**Hand-over note: driverless load carrier**

The customer supplies handling systems to factory builders. They build shelves, small conveyors and lift tables, and want a flat, laser-navigated transport vehicle (AGV) to bolt under them. Today these loads are pushed by hand. They expect 120 vehicles a year.

**What it must do**
- Carry 100 kg, top module included.
- Take their existing modules: four feet, 30 mm high, M10 bolts from above on a 600 x 400 mm pattern. Each module needs 24 V at up to 20 W, Ethernet and a link into the vehicle's stop circuit.
- Present the feet with a standing face no more than 450 mm above the floor.
- Drive forward at 1.2 m/s or more, and run 8 h between charges. Charging is by a hand-plugged lead.
- Find its way by laser, without marks on the floor, with any module fitted.
- Climb and stop on 4 % ramps and cross 10 mm door sills, loaded or empty.

**Where it must fit**
- At most 1050 mm long and 700 mm wide.
- Turn on the spot inside a 1.2 m circle.
- At most 80 kg without load, so that two people with a trolley can ship and service it.

**Surroundings**
- Dry indoor halls with sealed concrete floors, and people walking about. The vehicle with its module has to meet ISO 3691-4. People must see its state from every side and hear it when it reverses.
- The customer's fitters want to change the battery on site with hand tools.

**Our side**
We have laser cutting, press brakes, welding, CNC turning and milling, powder coating and an assembly hall. Regular suppliers do castings, forgings, plastic and rubber parts, extrusions, printed parts, springs, surface treatment, circuit boards and cable sets.

The designer's answer:

**Weight on six wheels**

The carrier comes to about 75 kg, so I calculate driving and stopping at 175 kg laden. On the 4 % ramp the slope takes 175 x 9.81 x 0.04 = 69 N, an acceleration of 0.5 m/s² takes 88 N, and rolling at 2 % takes 34 N. That is 191 N.

The 1.2 m circle settles the wheel layout. A steered drive wheel at one end and a fixed axle at the other would turn about that axle. With the axle 315 mm from the middle, the far bumper corner sweeps a circle of about 1.6 m. Two driven wheels on one line near the middle turn the carrier about a point between them. I put them 38 mm behind the middle. The farthest point, a front bumper end, is then √(506² + 185²) = 539 mm away, so the circle is 1.08 m.

Four swivel casters at 630 x 386 mm carry the load. If the driven wheels were bolted rigidly between them, they would hang free in a dip. So each sits on a rocker with 15 mm of travel either way, pressed down by a coil spring.

The spring force has two limits. The tyres need grip, but the empty carrier weighs only 736 N and must keep its casters down. The spring gives 3.77 N/mm x 40 mm = 151 N. It acts 262 mm from the pivot and the wheel 200 mm, so it puts 198 N on the wheel. The module's own weight brings that to 240 N, which leaves 256 N on the casters when empty.

Braking forward tries to lift the wheel, by pivot height over arm length: 52.5/200 = 0.26 of the tyre force. A 100 mm arm would double that. At a friction of 0.4 each tyre holds 96/(1 + 0.26 x 0.4) = 87 N.

**Turning the wheels**

Each 125 mm wheel needs 96 N x 0.0625 m = 6.0 N·m. A 200 W servo motor with 0.64 N·m and a 12:1 planetary reducer gives 7.2 N·m after losses, and 11.5 N·m at peak. At 3000 rpm the wheel makes 250 rpm, or 1.64 m/s. The spring-applied brake gives 7.7 N·m at the wheel, 123 N at each tyre, against 69 N of slope for both.

I could hang the wheel on the reducer's 14 mm shaft, but its centre would stand 43 mm out from the reducer's face and the reducer's bearings would take the bending. Instead a hollow C45 wheel shaft runs in two 6005 bearings in a turned aluminium housing, and the reducer carries torque only. Its spigot stands free in the rocker, so the shaft alone centres it. The polyurethane tread is moulded onto a turned hub and fills 18 flutes in the rim, which drive it.

**Keeping the load low, and off the shell**

The casters are 160 mm high. A 6 mm pad and a 4 mm steel frame plate bring me to 170 mm. Battery and servo drives sit in two sheet-steel troughs hung below that plate. That keeps the 13.5 kg battery low, though it stands 51 mm above the plate. Four posts carry a 5 mm aluminium deck with its top at 358 mm. Steel bosses on the deck pass through the shell, and stainless inserts in them take the M10 bolts at 406.5 mm. The shell itself carries none of the load.

The bosses stand 65 mm outboard of the posts. With 245 N a foot, the narrowest strip of deck, 35 mm beside a post hole, sees 245 x 65/(35 x 5²/6) = 109 MPa.

At 120 a year, laser cutting and bending suit the frame, the skirts and the end panels. Tenons in slots place most of the frame's welded pieces. The ABS shell is vacuum formed, which needs only one raised tool. It asks for draft (3.5°) and generous edges (R32), and a router cuts the openings. The curved corner pieces, two of each kind, are printed in nylon. The bumpers are extruded.

**Seeing under the load**

A scanner on top would be blocked by the modules, so it has to look out below the shell. I leave a slot 40 mm high all round, between skirts and shell, and hang a 270° scanner head down in a bulge at the front left corner. Three studs level it. A second scanner diagonally opposite would cover the rear too. As the carrier turns on the spot it seldom needs to reverse, so I use one and limit reversing to 0.1 m/s. That still leaves the rear corners unguarded, so the second scanner must go into the opposite bulge after all, which has the same tray. Its bracket, its cables' way to the safety relay, a plug there and an Ethernet port, of which none is free, have still to be worked out.

From 1.4 m/s, braking at 0.35 m/s² after 0.25 s, with 0.34 m of allowances, takes 2.80 + 0.35 + 0.34 = 3.49 m. The field is 3.8 m, inside the scanner's 4 m. Behind, a soft bumper with a tape switch has 28 mm of hollow to crush, some of which the folded rubber takes up. From 0.15 m/s, downhill at a friction of 0.3, the carrier would take 33 mm to stop. From 0.1 m/s it takes 7 mm until the brakes close and 10 mm more, 17 mm in all. This has to be tested. Ultrasonic sensors look out at both ends. Light strips shine into the slot on all four sides, and two speakers warn.

**Supply and stopping**

At 24 V the two motors' 400 W would draw 16.7 A; at 48 V it is 8.3 A, so I take 48 V. A 30 Ah pack holds 1440 Wh. The top module gets an isolated 24 V, 1 A supply of its own, so a short there reaches no other circuit. A modular safety relay ramps the motors down and then closes the brakes; after an emergency stop it also opens two contactors in series. The charging socket sits behind a magnet-held corner cover, and a plugged-in charger keeps the drives cut.

Motor, brake and encoder cables leave each module toward its pivot and loop back through a grommet, so the loop takes up the rocker's travel. The top sockets' cables have slack under the deck for lifting the shell.

**Building and servicing it**

The frame is welded, reamed, tapped and coated first. Casters go on, then the drive modules, built on the bench and pinned in from below. Servo drives and battery follow, then the electronics plate, wired beforehand on the bench. Scanner, skirts, panels and bumpers come next, then deck and shell. To change the battery a fitter removes the module, four inserts and the shell, four deck screws and the deck, and two straps, and unplugs module, shell, deck and battery on the way. The pack then lifts straight out.

**Check against the note**

- Load, 100 kg: met with the load shared evenly. If only two diagonal feet bear, the deck strip reaches about 218 MPa, against a yield of about 275; to be tested. Two diagonal casters alone would carry 620 N each, against 981 N rated.
- Module interface: bolt pattern, power (24 W), Ethernet and stop loop are met. Capped fittings stand 18 mm above the shell, and the module's underside 31.5 mm. Straight plugs in the two sockets may stand higher and need an opening in the module. So each carrier is to be shipped with two low angled plugs, not in the model yet, which may stand at most 30 mm above the shell; to be tested. The M10 bolts are limited to 16 N·m.
- Standing face: met, 406.5 mm of 450.
- Length and width: met, 936 x 600 mm of 1050 x 700.
- Turning circle: met, 1.08 m of 1.2.
- Mass: met by estimate, 75 kg of 80. The parts come to 74 kg and the cables to about 1; to be weighed. The second scanner adds less than 1 kg.
- Speed: met, for 1.2 m/s. The drive reaches 1.64 m/s and the relay trips above 1.4.
- Running time: not shown yet. A 20 Ah pack would give 960 Wh/110 W = 8.7 h when new, but only 7.4 h if the module draws its 20 W on top of that all day, and 7.0 h once aged to 80 %. So the pack has 30 Ah. It grows upward out of its trough, under raised straps, as the casters swing close beside it: 1440 x 0.8/134 = 8.6 h aged, with module and second scanner. But the 110 W is my estimate. Electronics and brakes take about 80 W, and rolling laden at 1.2 m/s takes 34 x 1.2 = 41 W more, before losses. So the draw is to be tested over a working day; if it tops 1440 x 0.8/8 = 144 W with module and second scanner, the pack must grow.
- Ramp: climbing is met, with 6.0 of 7.2 N·m. Even at a friction of 0.3 the tyres pull 156 N, against 103 N of slope and rolling. Stopping leaves (174 − 69)/175 = 0.60 m/s² at a friction of 0.4. At 0.3 it falls to 0.37, so fields that count on 0.5 m/s² would be too short, and I set braking and fields for 0.35 m/s². From 1.5 m/s the carrier would then take 3.93 of the scanner's 4 m, so the relay trips above 1.4 m/s, from where it takes 3.49 m. To be tested.
- Sills: to be tested. Travel is enough, but a laden carrier spins its wheels at a crawl and needs a run-up: mounting the edge takes 620 N x 0.65 = 400 N, and the tyres hold 210 N. The driven wheels themselves need a friction of 0.65 at the edge, so the empty carrier needs a run-up too. The driving program must provide it, and back off after a stop at a sill. Empty, with both wheels on a 10 mm sill, about 126 N stays on the casters. A wheel 15 mm down in a dip keeps about 143 N.
- ISO 3691-4: missed by the carrier alone. With both stop buttons on one side, each module would have to carry buttons for the other three. So the shell has one on the right, toward the front, and one on the left, toward the rear. The front and rear ends must get theirs too. The speakers' bracket stands in the way at the rear, and the safety relay has no plug free for more buttons, so their places and wiring have still to be worked out. The bumpers are 370 mm long, so the rear corners rely on low speed, ultrasonic sensors and sound until the second scanner is fitted. The slot starts 203 mm above the floor, so a scanner looks over the standard's lying test body, 200 mm in diameter. Slot and scanners must come lower.
- Laser guidance, lights, warning sound, plug charging and battery change with hand tools: provided.
- Volume: no process here is strained by 120 a year.

The model that follows has neither the second scanner nor the stop buttons at the ends yet. Both hold up its release, and so does the height of the slot.

design.py (build123d, millimetres) builds the pieces and their assembly, and ends with product, the parts list, where each made piece names the folder of its shop programs. Its other words: bodies: what moves as one, the first standing still; joins: how the copies of a body hold; joints: a tree, each at 0 in the pose drawn; stops: copies that meet at the end of a range; couples: gears, screws, belts and cables; rolls: how it runs on the floor; springs: their two ends; cables: drawn only; order: each copy with the way it comes from, and how far; show: about six seconds of the product at work; along: threaded on before the wire is fixed; carries: the load of its use; yearly: how many are made in a year; spec: the ratings, loads, sizes and flows of such a product; drives: what moves each axis; tools: tool points with their payload; tolerances: datums, sizes and fits that matter, by piece. Part 1 of 4:

FILE: design.py
"""Laser-navigated load carrier for 100 kg: two sprung drive wheels, four casters, one corner scanner. The front is -x."""
import math
from functools import cache

from build123d import *


# Shell
RIM_Z, TOP_Z = 243, 405
SHELL_X, SHELL_Y, SHELL_R, DRAFT = 413, 264, 66, 3.5  # half sizes and corner radius at the rim
SHELL_WALL = 3.5  # mean wall
SHELL_LAND, PAYLOAD_LAND, PORT_LAND, FITTING_LAND = 3, 40, 56, 34  # the top forms thicker than the sides and is faced inside round its openings: wall left, diameters
EAR_X, EAR_Y, EAR_R, EAR_BLEND = 370, 234, 66, 110  # bulges over two opposite corners
EDGE_R, FACET_START, FACET_ANGLE, FACET_R = 32, 408, 27, 80  # starts are measured along the diagonal
NOTCH_START, NOTCH_ANGLE, NOTCH_R = 402, 35, 50
GRID_Y, GRID_Z, GRID_PITCH, GRID_D, GRID_ROWS = 98, 307, 10, 4, (6, 8, 8, 8, 6)
PAYLOAD_X, PAYLOAD_Y, PAYLOAD_HOLE = 300, 200, 26
PORT_X, PORT_D, PORT_H, PORT_THREAD, PORT_LENGTH = -242, 70, 3, 40, 16
PORT_LID, PORT_RIM = 44, 2.4  # the raised middle's diameter, the rim's height
FITTING_Y, BUTTON_X, SOCKET_XS, USB_X, RELEASE_X = -165, 146, (203, 236), 264, 284
CONNECTOR_X, CONNECTOR_SIZE, CONNECTOR_R, CONNECTOR_T, CONNECTOR_WINDOW = 207, (174, 38), 6, 1, (15.6, 22.6)  # dark plate under the row of fittings
FITTING_Z = TOP_Z + CONNECTOR_T
LANYARD_ANGLES = ((45, 12), (225, 33))  # heading and rise
DEVICE_HOLE = 22.4  # IEC 60947-5-1, D22
FLUSH_WINDOW, WINDOW_R = (13, 19.5), 2
STOP_X, STOP_Z, STOP_HEAD, STOP_PROUD, STOP_RING, STOP_DEPTH = 190, 338, 40, 30, 60, 26  # palm buttons to ISO 13850, one on each side

# Skirts, end panels and corners
SKIN, BODY_X, BODY_Y, HEM_Z, LEDGE_Z = 1.5, 405, 262, 38, 203
WALL_X, WALL_Y, CHAMFER = 365, 218, 49  # back of the scanning slot
WALL_TOP, LIGHT_FLANGE = 280, 22
CORNER_R, CORNER_Z, TRAY_Z, GAP, PRINT_WALL = 77, 150, 182, 1, 2.5
SKIRT_HALF, PANEL_HALF = BODY_X - CORNER_R, BODY_Y - CORNER_R
SKIRT_FOOT, SKIRT_ARCH_Z, SKIRT_FOOT_R = 207, 158, 15
PANEL_FOOT, PANEL_ARCH_Z, PANEL_FOOT_R = 105, 149, 4.5
ARCH_R, LIP = 60, 15
TAB_Z, TAB_TOP, TAB_LENGTH, TAB_SCREW_U, TAB_SCREW_ZS = 235, 274, 27, 19, (243, 266)
SWITCH_U, SWITCH_Z, SWITCH_SHEET, WALL_SCREW_Y, WALL_SCREW_Z = 47, 253, 3, 159, 258
DIAGONAL = CHAMFER * math.sqrt(2)
SONAR_Y, SONAR_Z, SONAR_PITCH, SONAR_D = 66, 125, 24, 16
METER_Z, METER_WINDOW = 78, (45.5, 26.5)
SKIRT_SCREW_ZS, SONAR_SCREW, SONAR_STANDOFF = (251, 268), 8, 16
SKIRT_HOLE, SKIRT_HOLE_AT = 2.5, (10 - SKIRT_HALF, 174)
STUD_X, STUD_Z, STUD_D, STUD_LENGTH, STUD_HOLE, GROMMET_LIP, PANEL_CUSHION = 150, 143, 6, 15, 11, 2, (25, 180, 20)
FOOT_R, FOOT_ANGLES, FOOT_D, FOOT_LEAD, TRAY_SCREW, TRAY_FOOT = 60, (10, 80), 10, 3, 12, 5
MAGNET_U, MAGNET_Z, MAGNET_ARM, PEG_Z, PEG_D, PEG_LENGTH, PEG_HOLE = 24, 186, (14, 6, 42), 196.5, 5, 8, 6
LED_PITCH, SIDE_LEDS, END_LEDS, LED_OFFSET = 33, 18, 10, 11

# Bumpers
BUMPER_Z, BUMPER_H, BUMPER_OUT, BUMPER_NOSE, BUMPER_CAP = 177, 44, 63, 38, 8
BUMPER_LENGTH = 2 * (PANEL_HALF - BUMPER_CAP)
CAP_SCREW_X, CAP_SCREW_Y = 7, 168
RAIL_DEPTH, RAIL_BASE, RAIL_WALL, RAIL_LIP, RAIL_MOUTH = 17, 3, 3, 2, 30
RAIL_SCREW_YS, RAIL_SCREW_Z, LEAD_Y, LEAD_D = (-125, 0, 125), 185, 152, 10
STRIP_X, STRIP_SIZE, STRIP_HALF, RUBBER_WALL = 52, (4, 14), BUMPER_LENGTH / 2 - 0.1, 3
STRIP_PLAY, NOSE_WALL, BUMPER_WEB = 0.2, 2, 2.5
CAP_WALL, CAP_HOLLOW, PRONG = 2.5, (13, 46), (7.4, 9)

# Casters and scanner
WHEEL_D, WHEEL_W = 125, 32
AXLE_Z = WHEEL_D / 2
CASTER_X, CASTER_Y, TRAIL, FORK_W, CROWN_Z, CROWN_R = 315, 193, 38, 47, 145, 32
FORK_STEP, FORK_DROP = 26, 8  # behind the crown the fork is pressed down
CASTER_H, CASTER_PLATE, CASTER_HOLES, CASTER_SHEET = 160, (100, 80), (80, 60), 3
CASTERS = {"rear left": (1, -1, 42), "front left": (-1, -1, -29), "rear right": (1, 1, 130), "front right": (-1, 1, 240)}  # corner, trail angle
SCANNER_X, SCANNER_Y, SCANNER_Z, SCANNER_HOOD = -382, -243, 201, 40
SCANNER_W, SCANNER_H, SCANNER_SCREW, SCANNER_SCREW_ZS, SCANNER_SHEET = 60, 86, 22, (244, 284), 5
LEVEL_R, LEVEL_ANGLES, LEVEL_PLATE, LEVEL_STUD, LEVEL_HOLE, SCANNER_ARM_Z, SCANNER_ARM_W = 27, (45, 180, 270), 72, 25, 5, 301, 26  # three studs level the scanning plane

# Frame
PAD_T, PLATE_T, SHEET, SHEET_R, PLATE_R = 6, 4, 3, 3, 5
PLATE_Z = CASTER_H + PAD_T
FLOOR_Z = PLATE_Z + PLATE_T
PLATE_INSET, FLANGE_Y, FLANGE_HALF, FLANGE_Z = 6, BODY_Y - SKIN - GROMMET_LIP, 205, 132
TENON, TENON_H, TENON_PLAY = 20, 3.5, 0.2  # tenons set the welded pieces in slots of the frame plate
TROUGH_TENON, WALL_TENON, BULKHEAD_TENON, SOCKET_TENON = 100, 50, 25, 18  # to each side of the piece's middle
GUSSET_X, GUSSET_Y, GUSSET, GUSSET_TOE, GUSSET_TENON = 220, 236, (190, 70, 26), 6, 65  # from each caster pad to the side flange: length at foot and top, height
TROUGH_X0, TROUGH_X1, TROUGH_Y, TROUGH_Z, TROUGH_T, TROUGH_WALL_Y = 85, 375, 89, 43, 2, 97
TROUGH_X = (TROUGH_X0 + TROUGH_X1) / 2
PLATE_WINDOWS = {(110, 170): [(0, 0)], (90, 110): [(-30, -175), (-30, 175)]}  # size: places
BULKHEAD_X, BULKHEAD_Y, BULKHEAD_Z, BULKHEAD_FLANGE = 192, 245, 72, 16
BULKHEAD_HOLE, BULKHEAD_HOLE_YS, BULKHEAD_HOLE_Z = 4, (45, 65), 83
POST_X, POST, POST_WALL, POST_R, POST_CAP, POST_PIN = 235, 30, 4, 6, 8, 5
POST_Y = WALL_Y - SKIN - POST / 2
DECK_Z, DECK_T, DECK_MARGIN, DECK_WINDOW_Y, DECK_WINDOWS = 358, 5, 22, 170, ((-205, -140), (-100, 50), (90, 205))  # windows: from x, to x
PLUG_SLOT = 26  # room under the top's sockets for a booted RJ45 or USB plug
SHELL_CUSHION, TRIM_LENGTH, TRIM_WALL, TRIM_DEPTH = (30, 300, 40), 64, 1.5, 8
POST_LENGTH = DECK_Z - DECK_T - POST_CAP - FLOOR_Z
BOSS_D, BOSS_COLLAR, BOSS_STUD, BOSS_THREAD, TOMMY_D, TOMMY_Z = 36, 24, 20, 22, 6, 9
SHELL_PAD, SHELL_PAD_FREE = 2.4, 3
INSERT_D, INSERT_FLANGE, INSERT_LENGTH, INSERT_PINS = 36, 1.5, 20, 26
CARRIER_HALF, CARRIER_X, CARRIER_TOP, CARRIER_SCREW = 140, 376, 199, (385, 120)
GROMMET_HOLE, WALL_GROMMET, HARNESS_HOLE, HARNESS_AT = 30, (28, 135), 20, (352, 120)
MOTOR_LANES = {"motor": (6, 5.5, 0), "brake": (5, -3.5, -5), "encoder": (5, -3.5, 5)}  # cable diameter and place in the wall grommet
SADDLE_XS, SADDLE_Y, SADDLE, SADDLE_WALL = (-290, -225, -160), 138, (28, 20), 2
CHARGE_SETBACK, CHARGE_Z, CHARGE_HALF = 25, 203, 33
SPEAKER_X, SPEAKER_SIZE, SPEAKER_HOLES, SPEAKER_SHEET, SPEAKER_SCREW = 394, (84, 48), (74, 38), 2, (308, 100)

# Drive modules; heights along the axle are measured from the rocker's outer face
DRIVE_X, DRIVE_Y, HUB_D = 38, 226, 100
ROCKER_Y, ROCKER_T, ROCKER_ARM, PIVOT_RISE, ROCKER_SWING = 191, 8, 200, -10, 4.3  # a long arm and a low pivot: the tyre's force changes the wheel's load by a quarter of itself
ROCKER_RING, ROCKER_EYE, ROCKER_HORN, SPRING_ARM, SPRING_RISE = 42, 22, 72.5, 62, 20
PIVOT_X, PIVOT_Z, PIVOT_Y = DRIVE_X - ROCKER_ARM, AXLE_Z + PIVOT_RISE, ROCKER_Y - ROCKER_T / 2
PIN_D, PIN_PLAY, PIN_HEAD, PIN_END, BUSH, PIVOT_BOSS, PIVOT_PLAY = 12, 0.04, (18, 3), 5, (16, 12, 22, 2), (28, 40), 0.4
PIVOT_SHOULDER, LUG_EYE, LUG_FOOT = 32, 18, 36
LUG_GAP = PIVOT_BOSS[1] + 2 * BUSH[3] + 2 * PIVOT_PLAY
LUG_YS = [s * PIVOT_Y + k * (LUG_GAP + PAD_T) / 2 for s in (-1, 1) for k in (-1, 1)]
CLIP_D, CLIP_T, CLIP_GROOVE = 9, 1.1, 1.15  # DIN 6799
MOTOR_W, SPIGOT, MOTOR_PCD, MOTOR_SHAFT, KEY_W, KEYWAY = 60, 50, 70, 14, 5, 9.3  # 60 mm servo flange, DIN 6885 key
REDUCER_L, STATOR_L, BRAKE_L, ENCODER_L, MOTOR_FLANGE, RATIO = 74, 56, 30, 20, 7, 12
BEARING_BORE, BEARING_D, BEARING_W = 25, 47, 12  # 6005
HOUSING_D, HOUSING_FLANGE, HOUSING_BARREL, HOUSING_L, HOUSING_SPIGOT, HOUSING_LIP, BEARING_Z = 82, 7, 57, 36, 4.5, 42, 6
SHOULDER_Z = BEARING_Z + 2 * BEARING_W
HOUSING_SEAT, SHAFT_BORE = SPIGOT + 1, MOTOR_SHAFT + 0.05  # the reducer's spigot stands free in the rocker: only its shaft centres it
BORE_GROOVE, SHAFT_GROOVE = (49.5, 1.9), (23.9, 1.35)  # DIN 472 47 and DIN 471 25, the widths inside their H13 bands
KEYWAY_W = KEY_W + 0.03  # in the wheel shaft: takes a key of 5 h9 at both its limits
SHAFT_NECK, SHAFT_FLANGE, SHAFT_PILOT, SHAFT_RELIEF, HUB_PCD, HUB_WEB = 31, 54, 28, 20, 42, 6
HUB_Z = DRIVE_Y + WHEEL_W / 2 - HUB_WEB - ROCKER_Y
HUB_RIM, HUB_EDGE, HUB_DISH, TREAD_R = 112, 4, 90, 7
FLUTE_COUNT, FLUTE_D, FLUTE_DEPTH = 18, 6, 2  # flutes across the rim, which the tread fills and drives by
PRESS, BUSH_PRESS, SLIP, LEAD_IN = 0.02, 0.04, 0.03, 0.5  # interferences and clearance on a diameter, chamfer
SPRING_X, SPRING_Y = DRIVE_X + SPRING_ARM, 164
SPRING_D, SPRING_WIRE, SPRING_COILS, SPRING_FITTED, SPRING_FREE = 28, 3, 14, 85, 125  # 151 N; with the module's weight 240 N on the wheel: more would lift the empty carrier's casters
SPRING_LUG, SPRING_LUG_SLOT, SPRING_POCKET, SPRING_HOLE = 42, (23, 19), (SPRING_D + 0.6, 2), 38  # the slot keeps the swinging lug clear of the rod while the buffer is squeezed
ROD_D, ROD_Z, ROD_LENGTH, ROD_THREADS, DROOP_Z, DROOP_WASHER = 12, 33.5, 172, (22, 50), 51.8, (28, 4)
SEAT_D, SEAT_T, SEAT_SPIGOT = 32, 6, (21.5, 4)
SPRING_Z = AXLE_Z + SPRING_RISE - SPRING_POCKET[1]
SEAT_Z = SPRING_Z + SPRING_FITTED
BRIDGE_Z, BRIDGE_HALF, BRIDGE_FOOT, BRIDGE_SCREW, BRIDGE_W, BUFFER = 191, 22, 48, 39, 36, (20, 15)

# Electrics
BATTERY, BATTERY_MAT, BATTERY_PAD, BATTERY_HANDLE = (270, 170, 174), 2, (1.5, 140, 50), (100, 20, 28)
STRAP_XS, STRAP_W, STRAP_SCREW, STRAP_FOAM, STRAP_HALF = (-142, -302), 25, 104, 10, 88
BATTERY_X, BATTERY_Z = -(TROUGH_X0 + BATTERY_MAT + BATTERY[0] / 2), TROUGH_Z + TROUGH_T + BATTERY_MAT
STRAP_Z = BATTERY_Z + BATTERY[2] + STRAP_FOAM - 3  # underside of the raised straps, which squeeze their foam by 3
SERVO_X, SERVO_Y, SERVO_SIZE, SERVO_HOLES = 283, 42, (130, 76, 36), (144, 50)
RESISTOR_X, RESISTOR_SIZE, RESISTOR_HOLES = 150, (30, 80, 20), 94
TRAY_XS, TRAY_YS, TRAY_EARS = (-82, 32, 200), (208, 144, 88), (290, 336)  # steps of the electronics plate, which leaves battery and servo drives open
WING_XS, WING_YS, WING_MOUNT = (-214, -248), (182, 120), (-236, 168)  # its wing for the safety relay, between battery, post and right wall
MOUNT_XS, MOUNT_Y, MOUNT, RUBBER_STUD = (-68, 212), 110, (20, 25), 10
ELECTRICS_Z = FLOOR_Z + MOUNT[1] + SHEET
DIN_X, DIN_LENGTH, DIN_SCREW, DIN_H, DIN_BRACKET = -5, 410, 180, 7.5, (8, 30, 198)  # EN 60715 35 x 7.5; end bracket: width, height, place
DIN_DEVICES = {"Fuse holder": (18, 60, (146, 127, 165)), "Distribution block": (27, 48, (103, 75)), "Contactor": (36, 66, (42, 5)), "Socket converter": (35, 55, (-39,)),
               "Converter": (52, 55, (-91, -148)), "Precharge relay": (18, 60, (-184,)), "Charging diode": (18, 60, (184,))}  # width, height, places along the rail
DIN_HALF, DIN_SHOULDER, TERMINAL_PITCH, ENTRY_DEPTH = 45, 18, 9, 1  # DIN 43880
SAFETY_AT, SAFETY_LENGTH, SAFETY_SCREW, SAFETY_H = (-152, 163), 140, 50, 70  # the safety relay's own rail, and the height of its modules
PLUG_W, PLUG_H, POLE_PITCH, PLUG_ROW = 12, 12, 3.5, 84  # coded plugs with two rows of spring terminals
SAFETY_MODULES = {  # side by side on one bus: width, then the rows of plugs, one plug a cable and one pole a core
    "Safety relay": (45, {"front bumper": 2, "reset": 2, "front stop": 4, "rear stop": 4, "start": 2, "release": 2}, {"supply": 2, "pilot": 2, "rear bumper": 2, "status": 2, "CAN": 4}),
    "Socket relay module": (18, {"socket supply": 2, "socket": 10}),
    "Speed module": (18, {"left encoder": 6, "right encoder": 6}),
    "Drive output module": (18, {"scanner": 8, "left drive": 6, "right drive": 6}),
    "Contactor output module": (18, {"first coil": 2, "first mirror": 2, "second coil": 2, "second mirror": 2, "precharge coil": 2})}
SAFETY_WIDTH = sum(width for width, *_ in SAFETY_MODULES.values())
COMPUTER_AT, COMPUTER_SIZE, COMPUTER_HOLES, COMPUTER_PORTS = (147, 64), (130, 100, 45), (144, 70), (7, 18, 20)  # ports: count, pitch, height
RADIO_AT, RADIO_SIZE, RADIO_HOLES, RADIO_PORTS = (279, 116), (54, 76, 26), 90, (3, 22, 13)
ANTENNAS = [(12, -24), (12, 24)]
IMU_AT, IMU_SIZE, IMU_HOLES = (256, -116), (30, 30, 14), 44
PORT_OUT, SERVO_PLUGS, SERVO_PLUG, BATTERY_PLUG_X, BATTERY_PLUG = 3, (50, 22), (12, 18, 12), 115, (24, 90, 14)
BOARD_AT, BOARD_SIZE, BOARD_R, BOARD_HOLES, BOARD_HOLE, BOARD_STANDOFF = (148, -79), (120, 90, 1.6), 3, (110, 80), 3.2, 12
BOARD_Z = ELECTRICS_Z - SHEET + BOARD_STANDOFF
BOARD_SCREWS = [(k * BOARD_HOLES[0] / 2, s * BOARD_HOLES[1] / 2) for k in (-1, 0, 1) for s in (-1, 1)]
BOARD_PLUGS = {"supply": (-42, -39), "left lights": (16, -39), "right lights": (38, -39), "safety": (54, -18), "start": (54, -2), "CAN": (54, 18), "computer": (-54, 14), "battery": (-54, -4),
               "front left sonar": (-40, 39), "front right sonar": (-18, 39), "rear right sonar": (18, 39), "rear left sonar": (40, 39)}
SERVICE_LOOP_Y, SERVICE_LOOP_Z = 20, 328

CLEAR = {3: 3.4, 4: 4.5, 5: 5.5, 6: 6.6, 8: 9, 10: 11, 12: 13}  # ISO 273
PITCH = {3: 0.5, 4: 0.7, 5: 0.8, 6: 1, 8: 1.25, 10: 1.5, 12: 1.75, 16: 2}
CLINCH = {3: (4.2, 6.3, 1.5), 4: (5.4, 7.9, 2), 5: (6.4, 8.7, 2), 6: (8.7, 11, 4)}  # self-clinching nuts: hole, body, height
STANDOFF_HOLE, SUNK_HEAD = 4.2, 8.96  # ISO 10642 M4
WASHERS = {8: (16, 8.4, 1.6), 12: (24, 13, 2.5)}  # ISO 7089
UP, DOWN, SIDES = (0, 0, 1), (0, 0, -1), (-1, 1)
ON, UNDER = (Align.CENTER, Align.CENTER, Align.MIN), (Align.CENTER, Align.CENTER, Align.MAX)
CUT = Mode.SUBTRACT


def four(x, y):
    return [(i * x, j * y) for i in SIDES for j in SIDES]


def pattern(size, at=(0, 0)):
    return [(at[0] + x, at[1] + y) for x, y in four(size[0] / 2, size[1] / 2)]


def polar(r, degrees, at=(0, 0)):
    return at[0] + r * math.cos(math.radians(degrees)), at[1] + r * math.sin(math.radians(degrees))


def spots(place, points):
    return [tuple((place * Pos(*p)).position)[:2] for p in points]


def facing(at, way):
    return Plane(at, z_dir=way).location


def nearest(shapes, point):
    return min(shapes, key=lambda s: (s.center() - Vector(point)).length)


def outline(corners, plane=Plane.XY):
    """A polygon; a corner (x, y, r) is rounded."""
    with BuildSketch(plane) as sketch:
        points = [c[:2] for c in corners]
        clockwise = sum(a[0] * b[1] - a[1] * b[0] for a, b in zip(points, points[1:] + points[:1])) < 0
        Polygon(*(points[::-1] if clockwise else points), align=None)
        for x, y, r in (c for c in corners if len(c) > 2):
            fillet(nearest(sketch.vertices(), (x, y)), r)
    return sketch.sketch


def bent(plane, path, t, r):
    """Section of bent sheet that lies to the left of path. r is the inside radius, unless a corner names its own."""
    points = [Vector(p[:2]) for p in path]
    left = [Vector(0, 0, 1).cross(b - a).normalized() for a, b in zip(points, points[1:])]
    near, far = [], []
    for p, given, a, b in zip(points, path, left[:1] + left, left + left[-1:]):
        q, turn, inner = p + (a + b) * (t / (1 + a.dot(b))), a.cross(b).Z, given[2] if len(given) > 2 else r
        radii = ((), ()) if abs(turn) < 1e-6 else ((inner + t,), (inner,)) if turn > 0 else ((inner,), (inner + t,))
        near.append((p.X, p.Y, *radii[0]))
        far.append((q.X, q.Y, *radii[1]))
    return outline(near + far[::-1], plane)


def circles(places, d, plane=Plane.XY):
    with BuildSketch(plane) as sketch:
        with Locations(*places):
            Circle(d / 2)
    return sketch.sketch


def rounded(size, r, plane=Plane.XY, places=((0, 0),)):
    with BuildSketch(plane) as sketch:
        with Locations(*places):
            RectangleRounded(size[0], size[1], r)
    return sketch.sketch


def slotted(start, end, width, plane=Plane.XY):
    with BuildSketch(plane) as sketch:
        SlotCenterPoint([(a + b) / 2 for a, b in zip(start, end)], end, width)
    return sketch.sketch


def tenons(places, plane):
    """Tenons that stand on an edge of a sheet."""
    with BuildSketch(plane) as sketch:
        with Locations(*places):
            Rectangle(TENON, TENON_H, align=(Align.CENTER, Align.MIN))
    return sketch.sketch


def hexagon(across, z=0):
    with BuildSketch(Plane.XY.offset(z)) as sketch:
        RegularPolygon(across / 2, 6, major_radius=False)
    return sketch.sketch


def section(points):
    """Half section of a round piece from (diameter, height) corners, each with its radius if it is rounded."""
    return outline([(p[0] / 2, *p[1:]) for p in points], Plane.XZ)


# ---------------------------------------------------------------- shell

def notch(side):
    """What is trimmed off a plain corner, drawn on the diagonal."""
    tip = polar(100, NOTCH_ANGLE, (NOTCH_START, 0))
    return outline([(NOTCH_START - 40, -5), (NOTCH_START - 40, 0), (NOTCH_START, 0, NOTCH_R), tip, (tip[0], -5)], Plane((0, 0, 0), x_dir=(side, -side, 0), z_dir=(-side, -side, 0)))


def grid_holes():
    return [(side * GRID_Y + (k - (count - 1) / 2) * GRID_PITCH, GRID_Z - RIM_Z + (row - len(GRID_ROWS) // 2) * GRID_PITCH)
            for side in SIDES for row, count in enumerate(GRID_ROWS) for k in range(count)]


SHELL_HOLES = {PAYLOAD_HOLE: four(PAYLOAD_X, PAYLOAD_Y), PORT_THREAD + 0.5: [(PORT_X, 0)], DEVICE_HOLE: [(x, FITTING_Y) for x in (BUTTON_X, *SOCKET_XS)]}
SHELL_WINDOWS = [(USB_X, FITTING_Y), (RELEASE_X, FITTING_Y)]
SHELL_LANDS = {PAYLOAD_LAND: four(PAYLOAD_X, PAYLOAD_Y), PORT_LAND: [(PORT_X, 0)]}
STOP_WAYS = [(0, s * math.cos(math.radians(DRAFT)), math.sin(math.radians(DRAFT))) for s in (1, -1)]  # front right, rear left
STOPS = [(-s * STOP_X, s * (SHELL_Y - (STOP_Z - RIM_Z) * math.tan(math.radians(DRAFT))), STOP_Z) for s in (1, -1)]


@cache
def shell_form(wall=0.0):
    """The shell as a solid, less wall all round; z = 0 is its rim."""
    inset, height, slope = wall / math.cos(math.radians(DRAFT)), TOP_Z - RIM_Z, math.radians(FACET_ANGLE)
    with BuildPart() as form:
        with BuildSketch() as plan:
            RectangleRounded(2 * (SHELL_X - inset), 2 * (SHELL_Y - inset), SHELL_R - inset)
            with Locations((EAR_X, EAR_Y), (-EAR_X, -EAR_Y)):
                Circle(EAR_R - inset)
            roots = [(s * x, s * y) for s in SIDES for x, y in ((SHELL_X, EAR_Y - EAR_R), (EAR_X - EAR_R, SHELL_Y))]
            fillet([nearest(plan.vertices(), root) for root in roots], EAR_BLEND + inset)
        extrude(amount=height - wall)
        draft(form.faces().filter_by(Plane.XY, reverse=True), Plane.XY, DRAFT)
        for side in SIDES:
            out = Vector(side, side, 0).normalized()
            normal = out * math.sin(slope) + Vector(UP) * math.cos(slope)
            split(bisect_by=Plane(out * FACET_START + Vector(0, 0, height) - normal * wall, z_dir=normal), keep=Keep.BOTTOM)
        top = form.faces().sort_by(Axis.Z)[-1]
        fillet([e for e in top.edges().filter_by(GeomType.LINE) if abs((e % 0).X * (e % 0).Y) > 0.4], FACET_R - wall)
        walls = {e for f in form.faces() if abs(f.normal_at().Z) < 0.2 for e in f.edges()}
        fillet([e for f in form.faces() if f.normal_at().Z > 0.5 for e in f.edges() if e in walls], EDGE_R - wall)
    return form.part


def make_shell():
    top = Plane.XY.offset(TOP_Z - RIM_Z)
    with BuildPart() as shell:
        add(shell_form())
        add(shell_form(SHELL_WALL), mode=CUT)
        for side in SIDES:
            extrude(notch(side), SHELL_Y, both=True, mode=CUT)
        for d, places in SHELL_HOLES.items():
            extrude(circles(places, d, top), 2 * SHELL_WALL, both=True, mode=CUT)
        extrude(rounded(FLUSH_WINDOW, WINDOW_R, top, SHELL_WINDOWS), 2 * SHELL_WALL, both=True, mode=CUT)
        for d, places in SHELL_LANDS.items():
            extrude(circles(places, d, top.offset(-SHELL_LAND)), -SHELL_WALL, mode=CUT)
        extrude(slotted((BUTTON_X, FITTING_Y), (RELEASE_X, FITTING_Y), FITTING_LAND, top.offset(-SHELL_LAND)), -SHELL_WALL, mode=CUT)
        extrude(circles(grid_holes(), GRID_D, Plane.YZ.offset(SHELL_X)), -20, mode=CUT)
        for (x, y, z), way in zip(STOPS, STOP_WAYS):
            extrude(circles([(0, 0)], DEVICE_HOLE, Plane((x, y, z - RIM_Z), z_dir=way)), 2 * SHELL_WALL, both=True, mode=CUT)
    return shell.part


def make_payload_boss():
    """A bar through the cross hole holds it while its nut or the insert is turned."""
    top = TOP_Z - DECK_Z
    seat, core = top - SHELL_LAND - SHELL_PAD, 16 - PITCH[16]
    floor = top - BOSS_THREAD - 2 * PITCH[16]
    with BuildPart() as boss:
        revolve(section([(0, -BOSS_STUD), (8, -BOSS_STUD), (10, 1 - BOSS_STUD), (10, -3), (7.8, -3), (7.8, 0), (BOSS_D - 1, 0), (BOSS_D, 0.5), (BOSS_D, seat - 0.5),
                         (BOSS_D - 1, seat), (BOSS_COLLAR, seat), (BOSS_COLLAR, top - 0.5), (BOSS_COLLAR - 1, top), (16, top), (16, top - BOSS_THREAD),
                         (core, top - BOSS_THREAD), (core, floor), (0, floor - 0.3 * core)]), Axis.Z)
        extrude(circles([(0, TOMMY_Z)], TOMMY_D, Plane.YZ), BOSS_D, both=True, mode=CUT)
    return boss.part


def make_payload_insert():
    """Flanged bush, M16 outside and M10 inside: it traps the shell and takes one foot of the user's top module. Feet of 25 or more clear the fittings."""
    with BuildPart() as insert:
        revolve(section([(10, -INSERT_LENGTH), (13.4, -INSERT_LENGTH), (16, 1.3 - INSERT_LENGTH), (16, -3), (13.2, -3), (13.2, 0), (INSERT_D, 0),
                         (INSERT_D, INSERT_FLANGE - 0.5), (INSERT_D - 1, INSERT_FLANGE), (10, INSERT_FLANGE)]), Axis.Z)
        extrude(circles([(s * INSERT_PINS / 2, 0) for s in SIDES], 3.2), INSERT_FLANGE, mode=CUT)
    return insert.part


PORT_PINS = [polar(PORT_D / 2 - 8, a) for a in range(0, 360, 90)]


def make_port_cap():
    """Plug for an M40 x 1.5 cable port (EN 60423), turned by a pin spanner."""
    with BuildPart() as cap:
        revolve(section([(0, -PORT_LENGTH), (PORT_THREAD - 2, -PORT_LENGTH), (PORT_THREAD, 1 - PORT_LENGTH), (PORT_THREAD, -3), (PORT_THREAD - 2.4, -3), (PORT_THREAD - 2.4, 0),
                         (PORT_D, 0), (PORT_D, 1), (PORT_D - 2 * (PORT_RIM - 1), PORT_RIM), (PORT_LID, PORT_RIM), (PORT_LID - 2 * (PORT_H - PORT_RIM), PORT_H), (0, PORT_H)]), Axis.Z)
        extrude(circles(PORT_PINS, 4.2), PORT_H, mode=CUT)
    return cap.part


def make_connector_plate():
    """Lies on the shell's top; the nuts of button and sockets clamp it, and the bezels of the snap-in units stand in its windows."""
    with BuildPart() as plate:
        extrude(rounded(CONNECTOR_SIZE, CONNECTOR_R), CONNECTOR_T)
        extrude(circles([(x - CONNECTOR_X, 0) for x, _ in SHELL_HOLES[DEVICE_HOLE]], DEVICE_HOLE), CONNECTOR_T, mode=CUT)
        extrude(rounded(CONNECTOR_WINDOW, 1, places=[(x - CONNECTOR_X, 0) for x, _ in SHELL_WINDOWS]), CONNECTOR_T, mode=CUT)
    return plate.part


# ---------------------------------------------------------------- lower body

def arched(half, foot, arch_z, foot_r):
    """Lower edge of a skirt or panel: (along, height, radius) from left to right."""
    return [(-half, arch_z), (-foot, arch_z, ARCH_R), (-foot, HEM_Z, foot_r), (foot, HEM_Z, foot_r), (foot, arch_z, ARCH_R), (half, arch_z)]


SKIRT_EDGE = arched(SKIRT_HALF, SKIRT_FOOT, SKIRT_ARCH_Z, SKIRT_FOOT_R)
PANEL_EDGE = arched(PANEL_HALF, PANEL_FOOT, PANEL_ARCH_Z, PANEL_FOOT_R)


def stepped(half, edge, depth, wall_end):
    """Skirt, ledge, slot wall and light flange in one sheet. The outer face is y = 0, z is the height over the floor."""
    profile = [(0, HEM_Z), (0, LEDGE_Z), (depth, LEDGE_Z), (depth, WALL_TOP - SKIN), (depth - LIGHT_FLANGE, WALL_TOP - SKIN)]
    with BuildPart() as sheet:
        extrude(bent(Plane.YZ, profile[::-1], SKIN, SKIN), half, both=True)
        extrude(outline([*edge, (half, WALL_TOP), (-half, WALL_TOP)], Plane.XZ), 2 * depth, both=True, mode=Mode.INTERSECT)
        extrude(outline([(half, 3 * SKIN), (wall_end, depth - 2 * SKIN), (wall_end, 2 * depth), (half, 2 * depth)]), WALL_TOP, mode=CUT)
    return sheet.part


def make_side_skirt():
    depth, corner = BODY_Y - WALL_Y, WALL_X - CHAMFER
    tab = Plane((corner, depth, 0), x_dir=(1, 1, 0), z_dir=(1, -1, 0))
    with BuildPart() as skirt:
        add(stepped(SKIRT_HALF, SKIRT_EDGE, depth, corner - 2 * SKIN))
        extrude(bent(Plane.XY.offset(TAB_Z), [(corner - 2 * SKIN, depth), (corner, depth), polar(TAB_LENGTH, 45, (corner, depth))], SKIN, SKIN), TAB_TOP - TAB_Z)
        extrude(circles([(TAB_SCREW_U, z) for z in TAB_SCREW_ZS], CLEAR[4], tab), -SKIN, mode=CUT)
        extrude(circles([(s * POST_X, z) for s in SIDES for z in SKIRT_SCREW_ZS], CLEAR[5], Plane.XZ.offset(-depth)), -SKIN, mode=CUT)
        extrude(circles([SKIRT_HOLE_AT], SKIRT_HOLE, Plane.XZ), -SKIN, mode=CUT)
    return skirt.part


def end_panel(meter):
    """Seen from outside, +x is to the right: the switch corner lies at -x."""
    depth = BODY_X - WALL_X
    with BuildPart() as panel:
        add(mirror(stepped(PANEL_HALF, PANEL_EDGE, depth, WALL_Y - CHAMFER), Plane.YZ, mode=Mode.PRIVATE))
        with BuildSketch(Plane.XZ):
            with Locations(*[(s * SONAR_Y + k * SONAR_PITCH / 2, SONAR_Z) for s in SIDES for k in SIDES]):
                Circle(SONAR_D / 2 + 1)
            with Locations(*[(y, RAIL_SCREW_Z) for y in RAIL_SCREW_YS]):
                Circle(CLEAR[6] / 2)
            with Locations((LEAD_Y, BUMPER_Z)):
                Circle(LEAD_D / 2 + 1)
            if meter:
                with Locations((0, METER_Z)):
                    Rectangle(*METER_WINDOW)
        extrude(amount=-SKIN, mode=CUT)
        extrude(circles([(-WALL_SCREW_Y, WALL_SCREW_Z)], CLEAR[4] + 1, Plane.XZ.offset(-depth)), -SKIN, mode=CUT)
    return panel.part


def make_rear_panel():
    return end_panel(meter=True)


def make_front_panel():
    return end_panel(meter=False)


def lip(edge):
    """Strip that follows the arches behind the sheet's lower edge."""
    path = [p if len(p) < 3 or p[1] > HEM_Z else (*p[:2], p[2] - SKIN) for p in edge]
    with BuildPart() as strip:
        extrude(bent(Plane.XZ.offset(-SKIN), path, SKIN, SKIN), SKIN - LIP)
    return strip.part


def make_skirt_lip():
    return lip(SKIRT_EDGE)


def make_panel_lip():
    return lip(PANEL_EDGE)


def make_switch_plate():
    """Takes the main switch at the rear left and the reset button at the front right. x runs along the chamfered corner from the side wall, y inward."""
    knee = (DIAGONAL - SKIN * math.tan(math.radians(22.5)), SKIN)
    screw = WALL_Y - CHAMFER - WALL_SCREW_Y
    wing = Plane((DIAGONAL, 0, 0), x_dir=(1, 1, 0), z_dir=(1, -1, 0))
    with BuildPart() as plate:
        extrude(bent(Plane.XY.offset(TAB_Z), [(4, SKIN), knee, polar(screw + 9, 45, knee)], SWITCH_SHEET, SWITCH_SHEET), TAB_TOP - TAB_Z)
        extrude(circles([(TAB_SCREW_U, z) for z in TAB_SCREW_ZS], CLINCH[4][0], Plane.XZ), -SKIN - SWITCH_SHEET, mode=CUT)
        extrude(circles([(screw, WALL_SCREW_Z)], CLINCH[4][0], wing), -SKIN - SWITCH_SHEET, mode=CUT)
        extrude(circles([(SWITCH_U, SWITCH_Z)], DEVICE_HOLE, Plane.XZ), -SKIN - SWITCH_SHEET, mode=CUT)
    return plate.part


def corner_rim(height):
    """The round wall of a corner piece, about the corner's centre, toward +x and -y."""
    with BuildPart() as rim:
        with BuildSketch(Plane.XY.offset(CORNER_Z)):
            Circle(CORNER_R)
            Circle(CORNER_R - PRINT_WALL, mode=CUT)
            with Locations((GAP, -GAP)):
                Rectangle(CORNER_R, CORNER_R, align=(Align.MIN, Align.MAX), mode=Mode.INTERSECT)
        extrude(amount=height - CORNER_Z)
    return rim.part


CORNER = Pos(WALL_X - CHAMFER, -WALL_Y) * Rot(0, 0, 45)  # the rear left chamfer: x along it, y inward
CHARGE = CORNER * Pos(DIAGONAL / 2, CHARGE_SETBACK, FLOOR_Z)
KEEPER = Plane(Pos(-SKIRT_HALF, PANEL_HALF, -FLOOR_Z) * CHARGE * Rot(90, 0, 0))  # the socket bracket's face, seen from the cover's centre
MAGNETS, PEGS = [[(s * MAGNET_U, z) for s in SIDES] for z in (MAGNET_Z, PEG_Z)]


def make_corner_cover():
    """Slides in on two chamfered feet; two tapered pegs find the socket bracket, and two magnets draw it home against it."""
    side = Vector(WALL_X - CHAMFER - SKIRT_HALF + GAP, PANEL_HALF - WALL_Y)
    end = Vector(WALL_X - SKIRT_HALF, PANEL_HALF - WALL_Y + CHAMFER - GAP)
    a, b, back = side + Vector(0, GAP), end - Vector(GAP, 0), Vector(-1, 1).normalized() * PRINT_WALL
    along = (b - a).normalized() * PRINT_WALL
    with BuildPart() as cover:
        with BuildSketch(Plane.XY.offset(LEDGE_Z)):
            Polygon((GAP, -CORNER_R), (CORNER_R, -CORNER_R), (CORNER_R, -GAP), (CORNER_R - 3 * SKIN, -GAP), end - Vector(0, 2 * SKIN) + Vector(2 * SKIN, 2 * SKIN - GAP), b, b + back - along,
                    a + back + along, a, side - Vector(0, 3 * SKIN), (GAP, 3 * SKIN - CORNER_R), align=None)
            Circle(CORNER_R, mode=Mode.INTERSECT)
        extrude(amount=-PRINT_WALL)
        add(corner_rim(LEDGE_Z))
        extrude(outline([(p.X, p.Y) for p in (a, b, b + back - along, a + back + along)], Plane.XY.offset(LEDGE_Z)), TAB_Z - GAP - LEDGE_Z)
        feet, under = [polar(FOOT_R, -angle) for angle in FOOT_ANGLES], LEDGE_Z - PRINT_WALL
        extrude(circles(feet, FOOT_D - 2 * FOOT_LEAD, Plane.XY.offset(FLOOR_Z)), FOOT_LEAD, taper=-45)
        with BuildSketch(Plane.XY.offset(FLOOR_Z + FOOT_LEAD)):
            with Locations(*[Rot(0, 0, -angle) * Pos(FOOT_R, 0) for angle in FOOT_ANGLES]):
                Circle(FOOT_D / 2)
                Rectangle(CORNER_R - FOOT_R - 1, PRINT_WALL, align=(Align.MIN, Align.CENTER))
        extrude(amount=under - FLOOR_Z - FOOT_LEAD)
        width, head, length = MAGNET_ARM
        with BuildSketch(KEEPER):
            with Locations(*MAGNETS):
                Circle(width / 2)
                Rectangle(width, under - MAGNET_Z, align=(Align.CENTER, Align.MIN))
        extrude(amount=head)
        with BuildSketch(KEEPER):
            with Locations(*[(u, under) for u, _ in MAGNETS]):
                Rectangle(width, PRINT_WALL, align=(Align.CENTER, Align.MAX))
                Rectangle(PRINT_WALL, under - MAGNET_Z + width / 4, align=(Align.CENTER, Align.MAX))
        extrude(amount=length)
        extrude(circles(MAGNETS, 10.4, KEEPER), 3, mode=CUT)
        extrude(circles(PEGS, PEG_D, KEEPER), -SHEET)
        extrude(circles(PEGS, PEG_D, KEEPER.offset(-SHEET)), SHEET - PEG_LENGTH, taper=15)
    return cover.part


TRAY_SCREWS = [(CASTER_X - SKIRT_HALF + s * TRAY_SCREW, PANEL_HALF - CASTER_Y + s * TRAY_SCREW) for s in SIDES]


def make_scanner_tray():
    """Fills a bulged corner below the scanning plane; its cheeks close the ends of the ledges."""
    reach = CORNER_R - GAP
    with BuildPart() as tray:
        with BuildSketch(Plane.XY.offset(TRAY_Z)):
            Circle(CORNER_R)
            with Locations((GAP, -GAP)):
                Rectangle(CORNER_R, CORNER_R, align=(Align.MIN, Align.MAX), mode=Mode.INTERSECT)
        extrude(amount=-PRINT_WALL)
        add(corner_rim(TRAY_Z))
        with BuildSketch(Plane.XY.offset(TRAY_Z)):
            with Locations((GAP, -reach - GAP)):
                Rectangle(PRINT_WALL, BODY_Y - WALL_Y, align=Align.MIN)
            with Locations((reach + GAP, -GAP)):
                Rectangle(BODY_X - WALL_X, PRINT_WALL, align=Align.MAX)
            Circle(CORNER_R, mode=Mode.INTERSECT)
        extrude(amount=LEDGE_Z - TRAY_Z)
        (ax, ay), (bx, by) = TRAY_SCREWS
        extrude(outline([(ax - 7, ay - 7, 5), (9, ay - 7), (9, by + 7, 5), (bx - 7, by + 7, 5), (ax - 7, ay + 5, 5)], Plane.XY.offset(FLOOR_Z)), TRAY_FOOT)
        extrude(outline([(GAP + 2, ay - 7), (9, ay - 7), (9, -GAP), (GAP + 2, -GAP)], Plane.XY.offset(FLOOR_Z)), TRAY_Z - PRINT_WALL - FLOOR_Z)
        extrude(circles(TRAY_SCREWS, CLEAR[4], Plane.XY.offset(FLOOR_Z)), TRAY_FOOT, mode=CUT)
        mirror(about=Plane.YZ, mode=Mode.REPLACE)
    return tray.part


# ---------------------------------------------------------------- bumpers: x outward from the panel, y along it

def bumper_outline(start, inset=0.0, plane=Plane.XZ):
    half, centre = BUMPER_H / 2 - inset, BUMPER_OUT - BUMPER_NOSE
    with BuildSketch(plane) as sketch:
        with BuildLine():
            Polyline((centre, half), (start, half), (start, -half), (centre, -half))
            EllipticalCenterArc((centre, 0), BUMPER_NOSE - inset, half, start_angle=-90, arc_size=180)
        make_face()
    return sketch.sketch


def bumper_section():
    """The soft nose presses the tape switch with a rib against a bed. The web behind the bed bears that, and folds only after the switch has closed."""
    neck, foot = RAIL_MOUTH - 0.6, BUMPER_H - 2 * RAIL_WALL - 1
    bed, rib = [STRIP_X + s * (STRIP_SIZE[0] / 2 + STRIP_PLAY) for s in SIDES]
    with BuildSketch() as sketch:
        add(bumper_outline(RAIL_DEPTH, plane=Plane.XY))
        with Locations((RAIL_DEPTH - RAIL_LIP - 0.3, 0)):
            Rectangle(RAIL_LIP + 1, neck, align=(Align.MIN, Align.CENTER))
            Rectangle(RUBBER_WALL, foot, align=(Align.MAX, Align.CENTER))
        with BuildSketch(mode=CUT):
            add(bumper_outline(RAIL_DEPTH + NOSE_WALL, BUMPER_WEB, Plane.XY))
            Rectangle(2 * (bed - RUBBER_WALL), BUMPER_H, mode=Mode.INTERSECT)
            Rectangle(2 * bed, BUMPER_WEB, mode=CUT)
        with BuildSketch(mode=CUT):
            add(bumper_outline(RAIL_DEPTH, NOSE_WALL, Plane.XY))
            Rectangle(2 * bed, BUMPER_H, mode=CUT)
            with Locations(*[(bed, s * (STRIP_SIZE[1] / 2 + STRIP_PLAY + NOSE_WALL / 2)) for s in SIDES]):
                Rectangle(STRIP_SIZE[0], NOSE_WALL, mode=CUT)
            with Locations((rib, 0)):
                Rectangle(BUMPER_NOSE, RUBBER_WALL, align=(Align.MIN, Align.CENTER), mode=CUT)
    return sketch.sketch


def make_bumper():
    with BuildPart() as bumper:
        extrude(Plane.XZ * bumper_section(), BUMPER_LENGTH / 2, both=True)
    return bumper.part


def rail_section():
    half, inner, lip_x = BUMPER_H / 2, BUMPER_H / 2 - RAIL_WALL, RAIL_DEPTH - RAIL_LIP
    upper = [(0, half), (RAIL_DEPTH, half), (RAIL_DEPTH, RAIL_MOUTH / 2), (lip_x, RAIL_MOUTH / 2), (lip_x, inner), (RAIL_BASE, inner)]
    return outline([(x, y, 0.5) for x, y in upper + [(x, -y) for x, y in upper[::-1]]])


def make_bumper_rail():
    with BuildPart() as rail:
        extrude(Plane.XZ * rail_section(), BUMPER_LENGTH / 2, both=True)
        extrude(circles([(y, RAIL_SCREW_Z - BUMPER_Z) for y in RAIL_SCREW_YS], CLEAR[5], Plane.YZ), RAIL_BASE, mode=CUT)
        extrude(circles([(LEAD_Y, 0)], LEAD_D, Plane.YZ), RAIL_BASE, mode=CUT)
        extrude(circles([(CAP_SCREW_X, s * CAP_SCREW_Y) for s in SIDES], 3), BUMPER_H, both=True, mode=CUT)
    return rail.part


PRONG_HOLE = BUMPER_LENGTH / 2 - CAP_SCREW_Y


def cap_moulding():
    """Hollow rubber end cap that gives way with the bumper. Its slot takes the switch's lead, its nose keeps the switch in, two prongs enter the rail."""
    half = BUMPER_H / 2 - RAIL_WALL - 0.3
    with BuildPart() as cap:
        extrude(bumper_outline(0), -BUMPER_CAP)
        fillet([e for e in cap.faces().sort_by(Axis.Y)[-1].edges() if e.center().X > 1], 2)
        with BuildSketch(Plane.XZ):
            add(bumper_outline(CAP_HOLLOW[0], CAP_WALL, Plane.XY))
            Rectangle(2 * CAP_HOLLOW[1], BUMPER_H, mode=Mode.INTERSECT)
            with Locations((RAIL_BASE + 1, 0)):
                Rectangle(STRIP_X - 1, 8, align=(Align.MIN, Align.CENTER))
        extrude(amount=CAP_WALL - BUMPER_CAP, mode=CUT)
        extrude(rounded(PRONG, 1, Plane.XZ, [(CAP_SCREW_X, s * (half - PRONG[1] / 2)) for s in SIDES]), PRONG_HOLE + 6)
        chamfer([e for f in cap.faces().group_by(Axis.Y)[0] for e in f.edges()], 0.6)
    return cap.part


def make_bumper_cap():
    with BuildPart() as cap:
        add(cap_moulding())
        extrude(circles([(CAP_SCREW_X, -PRONG_HOLE)], CLEAR[3]), BUMPER_H / 2, both=True, mode=CUT)
    return cap.part


def make_bumper_carrier():
    """x = 0 is the face under the end panel, z = 0 the frame plate."""
    face = BODY_X - SKIN
    with BuildPart() as carrier:
        extrude(bent(Plane.XZ, [(CARRIER_X - face, 0), (0, 0), (0, CARRIER_TOP - FLOOR_Z)], SHEET, SHEET_R), CARRIER_HALF, both=True)
        extrude(circles([(CARRIER_SCREW[0] - face, s * CARRIER_SCREW[1]) for s in SIDES], CLEAR[6]), SHEET, mode=CUT)
        extrude(circles([(y, RAIL_SCREW_Z - FLOOR_Z) for y in RAIL_SCREW_YS], CLINCH[5][0], Plane.YZ), -SHEET, mode=CUT)
    return carrier.part


# ---------------------------------------------------------------- frame

CASTER_BOLTS = [p for i, j, _ in CASTERS.values() for p in pattern(CASTER_HOLES, (i * CASTER_X, j * CASTER_Y))]
MOUNTS, STRAP_SCREWS = [(x, s * MOUNT_Y) for x in MOUNT_XS for s in SIDES] + [WING_MOUNT], [(x, s * STRAP_SCREW) for x in STRAP_XS for s in SIDES]

BRIDGE_SCREWS, BUFFERS = [(SPRING_X + k * BRIDGE_SCREW, s * SPRING_Y) for s in SIDES for k in SIDES], [(DRIVE_X, s * PIVOT_Y) for s in SIDES]
FRAME_NUTS = [*four(*CARRIER_SCREW), *MOUNTS, *STRAP_SCREWS, *BRIDGE_SCREWS]
TRAY_THREADS = [(s * (SKIRT_HALF + x), s * (PANEL_HALF - y)) for s in SIDES for x, y in TRAY_SCREWS]
POST_PINS = [(x + k * (POST - 2 * POST_WALL - POST_PIN) / 2, y + k * (POST - 2 * POST_WALL - POST_PIN) / 2) for x, y in four(POST_X, POST_Y) for k in SIDES]
TENON_SLOTS = [  # thickness of the sheet, its direction, places
    (TROUGH_T, 0, [(i * TROUGH_X + x, y) for i in SIDES for x, y in four(TROUGH_TENON, TROUGH_Y - TROUGH_T / 2)]),
    (TROUGH_T, 90, four(TROUGH_X0 - TROUGH_T / 2, WALL_TENON) + four(TROUGH_X1 + TROUGH_T / 2, WALL_TENON)),
    (SHEET, 90, [p for k in SIDES for p in four(BULKHEAD_X - SHEET / 2, (BULKHEAD_Y + TROUGH_Y) / 2 + k * BULKHEAD_TENON)]),
    (PAD_T, 0, [(PIVOT_X, y) for y in LUG_YS]),
    (PLATE_T, 0, [p for k in SIDES for p in four(GUSSET_X + k * GUSSET_TENON, GUSSET_Y)]),
    (SHEET, 45, [(s * x, s * y) for s in SIDES for x, y in spots(CHARGE, [(k * SOCKET_TENON, SHEET / 2) for k in SIDES])])]


def make_frame_plate():
    """z = 0 is its underside. The welding fixture's pins pass through it into two inside corners of each post, and into the caster pads."""
    drop, half_x, half_y = FLANGE_Z - PLATE_Z, BODY_X - PLATE_INSET, BODY_Y - PLATE_INSET
    root = FLANGE_Y - PLATE_R - 2 * PLATE_T
    with BuildPart() as plate:
        with BuildSketch():
            RectangleRounded(2 * half_x, 2 * half_y, CORNER_R - PLATE_INSET)
            with Locations(*[(0, s * (root + PLATE_INSET * 2)) for s in SIDES]):
                Rectangle(2 * FLANGE_HALF, 4 * PLATE_INSET, mode=CUT)
            with Locations(*four(FLANGE_HALF + PLATE_R / 2, root + 10)):
                SlotCenterToCenter(20, PLATE_R, 90, mode=CUT)
            with Locations(*[(s * TROUGH_X, 0) for s in SIDES]):
                RectangleRounded(TROUGH_X1 - TROUGH_X0, 2 * (TROUGH_Y - TROUGH_T), 5, mode=CUT)
            for size, places in PLATE_WINDOWS.items():
                with Locations(*places):
                    RectangleRounded(*size, 20, mode=CUT)
            for t, angle, places in TENON_SLOTS:
                with Locations(*places):
                    Rectangle(TENON + TENON_PLAY, t + TENON_PLAY, angle, mode=CUT)
            holes = {4: TRAY_THREADS, POST_PIN: POST_PINS, CLINCH[6][0]: FRAME_NUTS + BUFFERS, CLEAR[8]: CASTER_BOLTS, SPRING_HOLE: [(SPRING_X, s * SPRING_Y) for s in SIDES], HARNESS_HOLE: four(*HARNESS_AT)}
            for d, places in holes.items():
                with Locations(*places):
                    Circle(d / 2, mode=CUT)
        extrude(amount=PLATE_T)
        extrude(bent(Plane.YZ, [(FLANGE_Y, drop), (FLANGE_Y, PLATE_T), (root, PLATE_T)], PLATE_T, PLATE_R), FLANGE_HALF, both=True)
        extrude(bent(Plane.YZ, [(-root, PLATE_T), (-FLANGE_Y, PLATE_T), (-FLANGE_Y, drop)], PLATE_T, PLATE_R), FLANGE_HALF, both=True)
        extrude(circles([(s * STUD_X, STUD_Z - PLATE_Z) for s in SIDES], STUD_HOLE, Plane.XZ), FLANGE_Y, both=True, mode=CUT)
    return plate.part


RESISTOR_SCREWS = [(0, s * RESISTOR_HOLES / 2) for s in SIDES]
SERVO_SCREWS = [p for s in SIDES for p in pattern(SERVO_HOLES, (SERVO_X, s * SERVO_Y))] + spots(Pos(RESISTOR_X, 0), RESISTOR_SCREWS)


def make_trough():
    height = PLATE_Z - TROUGH_Z
    with BuildPart() as trough:
        extrude(bent(Plane.YZ, [(-TROUGH_Y, height), (-TROUGH_Y, 0), (TROUGH_Y, 0), (TROUGH_Y, height)], TROUGH_T, TROUGH_T), (TROUGH_X1 - TROUGH_X0) / 2, both=True)
        for s in SIDES:
            extrude(tenons([(k * TROUGH_TENON, height) for k in SIDES], Plane.XZ.offset(s * TROUGH_Y)), -s * TROUGH_T)
        extrude(circles([(x - TROUGH_X, y) for x, y in SERVO_SCREWS], CLINCH[4][0]), TROUGH_T, mode=CUT)
    return trough.part


SONAR_SCREWS = [(s * SONAR_Y, SONAR_Z + k * SONAR_SCREW) for s in SIDES for k in SIDES]


def make_trough_wall():
    """z = 0 is its top edge."""
    low = TROUGH_Z - SHEET - PLATE_Z
    with BuildPart() as wall:
        extrude(outline([(-TROUGH_WALL_Y, 0), (-TROUGH_WALL_Y, low, 12), (TROUGH_WALL_Y, low, 12), (TROUGH_WALL_Y, 0)], Plane.YZ), TROUGH_T)
        extrude(tenons([(s * WALL_TENON, 0) for s in SIDES], Plane.YZ), TROUGH_T)
        extrude(circles([(s * WALL_GROMMET[0], WALL_GROMMET[1] - PLATE_Z) for s in SIDES], GROMMET_HOLE, Plane.YZ), TROUGH_T, mode=CUT)
        extrude(circles([(y, z - PLATE_Z) for y, z in SONAR_SCREWS], STANDOFF_HOLE, Plane.YZ), TROUGH_T, mode=CUT)
    return wall.part


def make_bulkhead():
    low = BULKHEAD_Z - PLATE_Z
    with BuildPart() as bulkhead:
        extrude(bent(Plane.XZ, [(-SHEET, 0), (-SHEET, low), (BULKHEAD_FLANGE, low)], SHEET, SHEET_R), (BULKHEAD_Y - TROUGH_Y) / 2, both=True)
        extrude(tenons([(s * BULKHEAD_TENON, 0) for s in SIDES], Plane.YZ), -SHEET)
        extrude(circles([(s * y, BULKHEAD_HOLE_Z - PLATE_Z) for s in SIDES for y in BULKHEAD_HOLE_YS], BULKHEAD_HOLE, Plane.YZ), -SHEET, mode=CUT)
    return bulkhead.part


def make_caster_pad():
    with BuildPart() as pad:
        extrude(rounded([size + 4 for size in CASTER_PLATE], 10), PAD_T)
        extrude(circles(pattern(CASTER_HOLES), CLEAR[8] + 1), PAD_T, mode=CUT)
        extrude(circles([(0, 0)], 46), PAD_T, mode=CUT)
    return pad.part


def make_caster_gusset():
    """Stands on the frame plate under the skirt's ledge, and carries the caster's load past the end of the side flange."""
    foot, top, height = GUSSET
    side = [(foot / 2, 0), (foot / 2, GUSSET_TOE), (top / 2, height, 20)]
    with BuildPart() as gusset:
        extrude(outline(side + [(-x, *rest) for x, *rest in side[::-1]], Plane.XZ), PLATE_T / 2, both=True)
        extrude(tenons([(s * GUSSET_TENON, -TENON_H) for s in SIDES], Plane.XZ), PLATE_T / 2, both=True)
    return gusset.part


def make_post():
    with BuildPart() as post:
        extrude(rounded((POST, POST), POST_R), POST_LENGTH)
        extrude(rounded((POST - 2 * POST_WALL,) * 2, POST_R - POST_WALL), POST_LENGTH, mode=CUT)
        extrude(circles([(0, z - FLOOR_Z) for z in SKIRT_SCREW_ZS], 4, Plane.XZ), POST, mode=CUT)
    return post.part


def make_scanner_post():
    with BuildPart() as post:
        add(make_post())
        extrude(circles([(0, z - FLOOR_Z) for z in SCANNER_SCREW_ZS], 4, Plane.YZ), -POST, mode=CUT)
    return post.part


def make_post_cap():
    with BuildPart() as cap:
        extrude(rounded((POST - 2, POST - 2), POST_R), POST_CAP)
        extrude(circles([(0, 0)], 8), POST_CAP, mode=CUT)
    return cap.part


def make_pivot_lug():
    """About the pivot; its tenon and its back edge, which is welded to the bulkhead, place the bore."""
    back, top, knee = SHEET - BULKHEAD_X - PIVOT_X, PLATE_Z - PIVOT_Z, BULKHEAD_Z + SHEET + SHEET_R - PIVOT_Z
    with BuildPart() as lug:
        extrude(outline([(back, top - 10), (back, knee), (-LUG_EYE, -LUG_EYE, 16), (LUG_EYE, -LUG_EYE, 16), (LUG_FOOT, top), (back + 10, top)], Plane.XZ), PAD_T / 2, both=True)
        extrude(tenons([(0, top)], Plane.XZ), PAD_T / 2, both=True)
        extrude(circles([(0, 0)], PIN_D, Plane.XZ), PAD_T, both=True, mode=CUT)
        chamfer([e for e in lug.edges().filter_by(GeomType.CIRCLE) if e.is_closed], LEAD_IN)
    return lug.part


def make_deck():
    """z = 0 is its top."""
    with BuildPart() as deck:
        with BuildSketch():
            RectangleRounded(2 * (PAYLOAD_X + DECK_MARGIN), 2 * (PAYLOAD_Y + DECK_MARGIN), DECK_MARGIN)
            for start, end in DECK_WINDOWS:
                with Locations(((start + end) / 2, 0)):
                    RectangleRounded(end - start, 2 * DECK_WINDOW_Y, 25, mode=CUT)
            add(slotted((BUTTON_X, FITTING_Y), (RELEASE_X - 5, FITTING_Y), PLUG_SLOT), mode=CUT)
            holes = {CLEAR[10]: four(PAYLOAD_X, PAYLOAD_Y), CLEAR[8]: four(POST_X, POST_Y), PORT_THREAD: [(PORT_X, 0)], 5: [(SPEAKER_SCREW[0], s * SPEAKER_SCREW[1]) for s in SIDES]}
            for d, places in holes.items():
                with Locations(*places):
                    Circle(d / 2, mode=CUT)
        extrude(amount=-DECK_T)
    return deck.part


def make_battery_strap():
    """Reaches over the battery, which stands out of its trough."""
    top, half, foot = STRAP_Z - FLOOR_Z, STRAP_HALF, STRAP_SCREW + 10
    with BuildPart() as strap:
        extrude(bent(Plane.YZ, [(-foot, 0), (-half, 0), (-half, top), (half, top), (half, 0), (foot, 0)], SHEET, SHEET_R), STRAP_W / 2, both=True)
        extrude(circles([(0, s * STRAP_SCREW) for s in SIDES], CLEAR[6]), SHEET, mode=CUT)
    return strap.part


DIN_RAIL, COMPUTER, IMU = [Pos(*p, ELECTRICS_Z) * Rot(0, 0, -90) for p in ((DIN_X, 0), COMPUTER_AT, IMU_AT)]
RADIO, BOARD = Pos(*RADIO_AT, ELECTRICS_Z) * Rot(0, 0, 90), Pos(*BOARD_AT, BOARD_Z) * Rot(0, 0, -90)
DIN_SCREWS, RADIO_SCREWS, IMU_SCREWS = [(k * DIN_SCREW, 0) for k in (-1, 0, 1)], [(0, s * RADIO_HOLES / 2) for s in SIDES], [(0, s * IMU_HOLES / 2) for s in SIDES]
SAFETY_RAIL, SAFETY_SCREWS = Pos(*SAFETY_AT, ELECTRICS_Z), [(s * SAFETY_SCREW, 0) for s in SIDES]
RAIL_NUTS = [*spots(DIN_RAIL, DIN_SCREWS), *spots(SAFETY_RAIL, SAFETY_SCREWS)]
CLINCH_NUTS = [*RAIL_NUTS, *spots(COMPUTER, pattern(COMPUTER_HOLES)), *spots(RADIO, RADIO_SCREWS), *spots(IMU, IMU_SCREWS)]
BOARD_POSTS = spots(BOARD, BOARD_SCREWS)
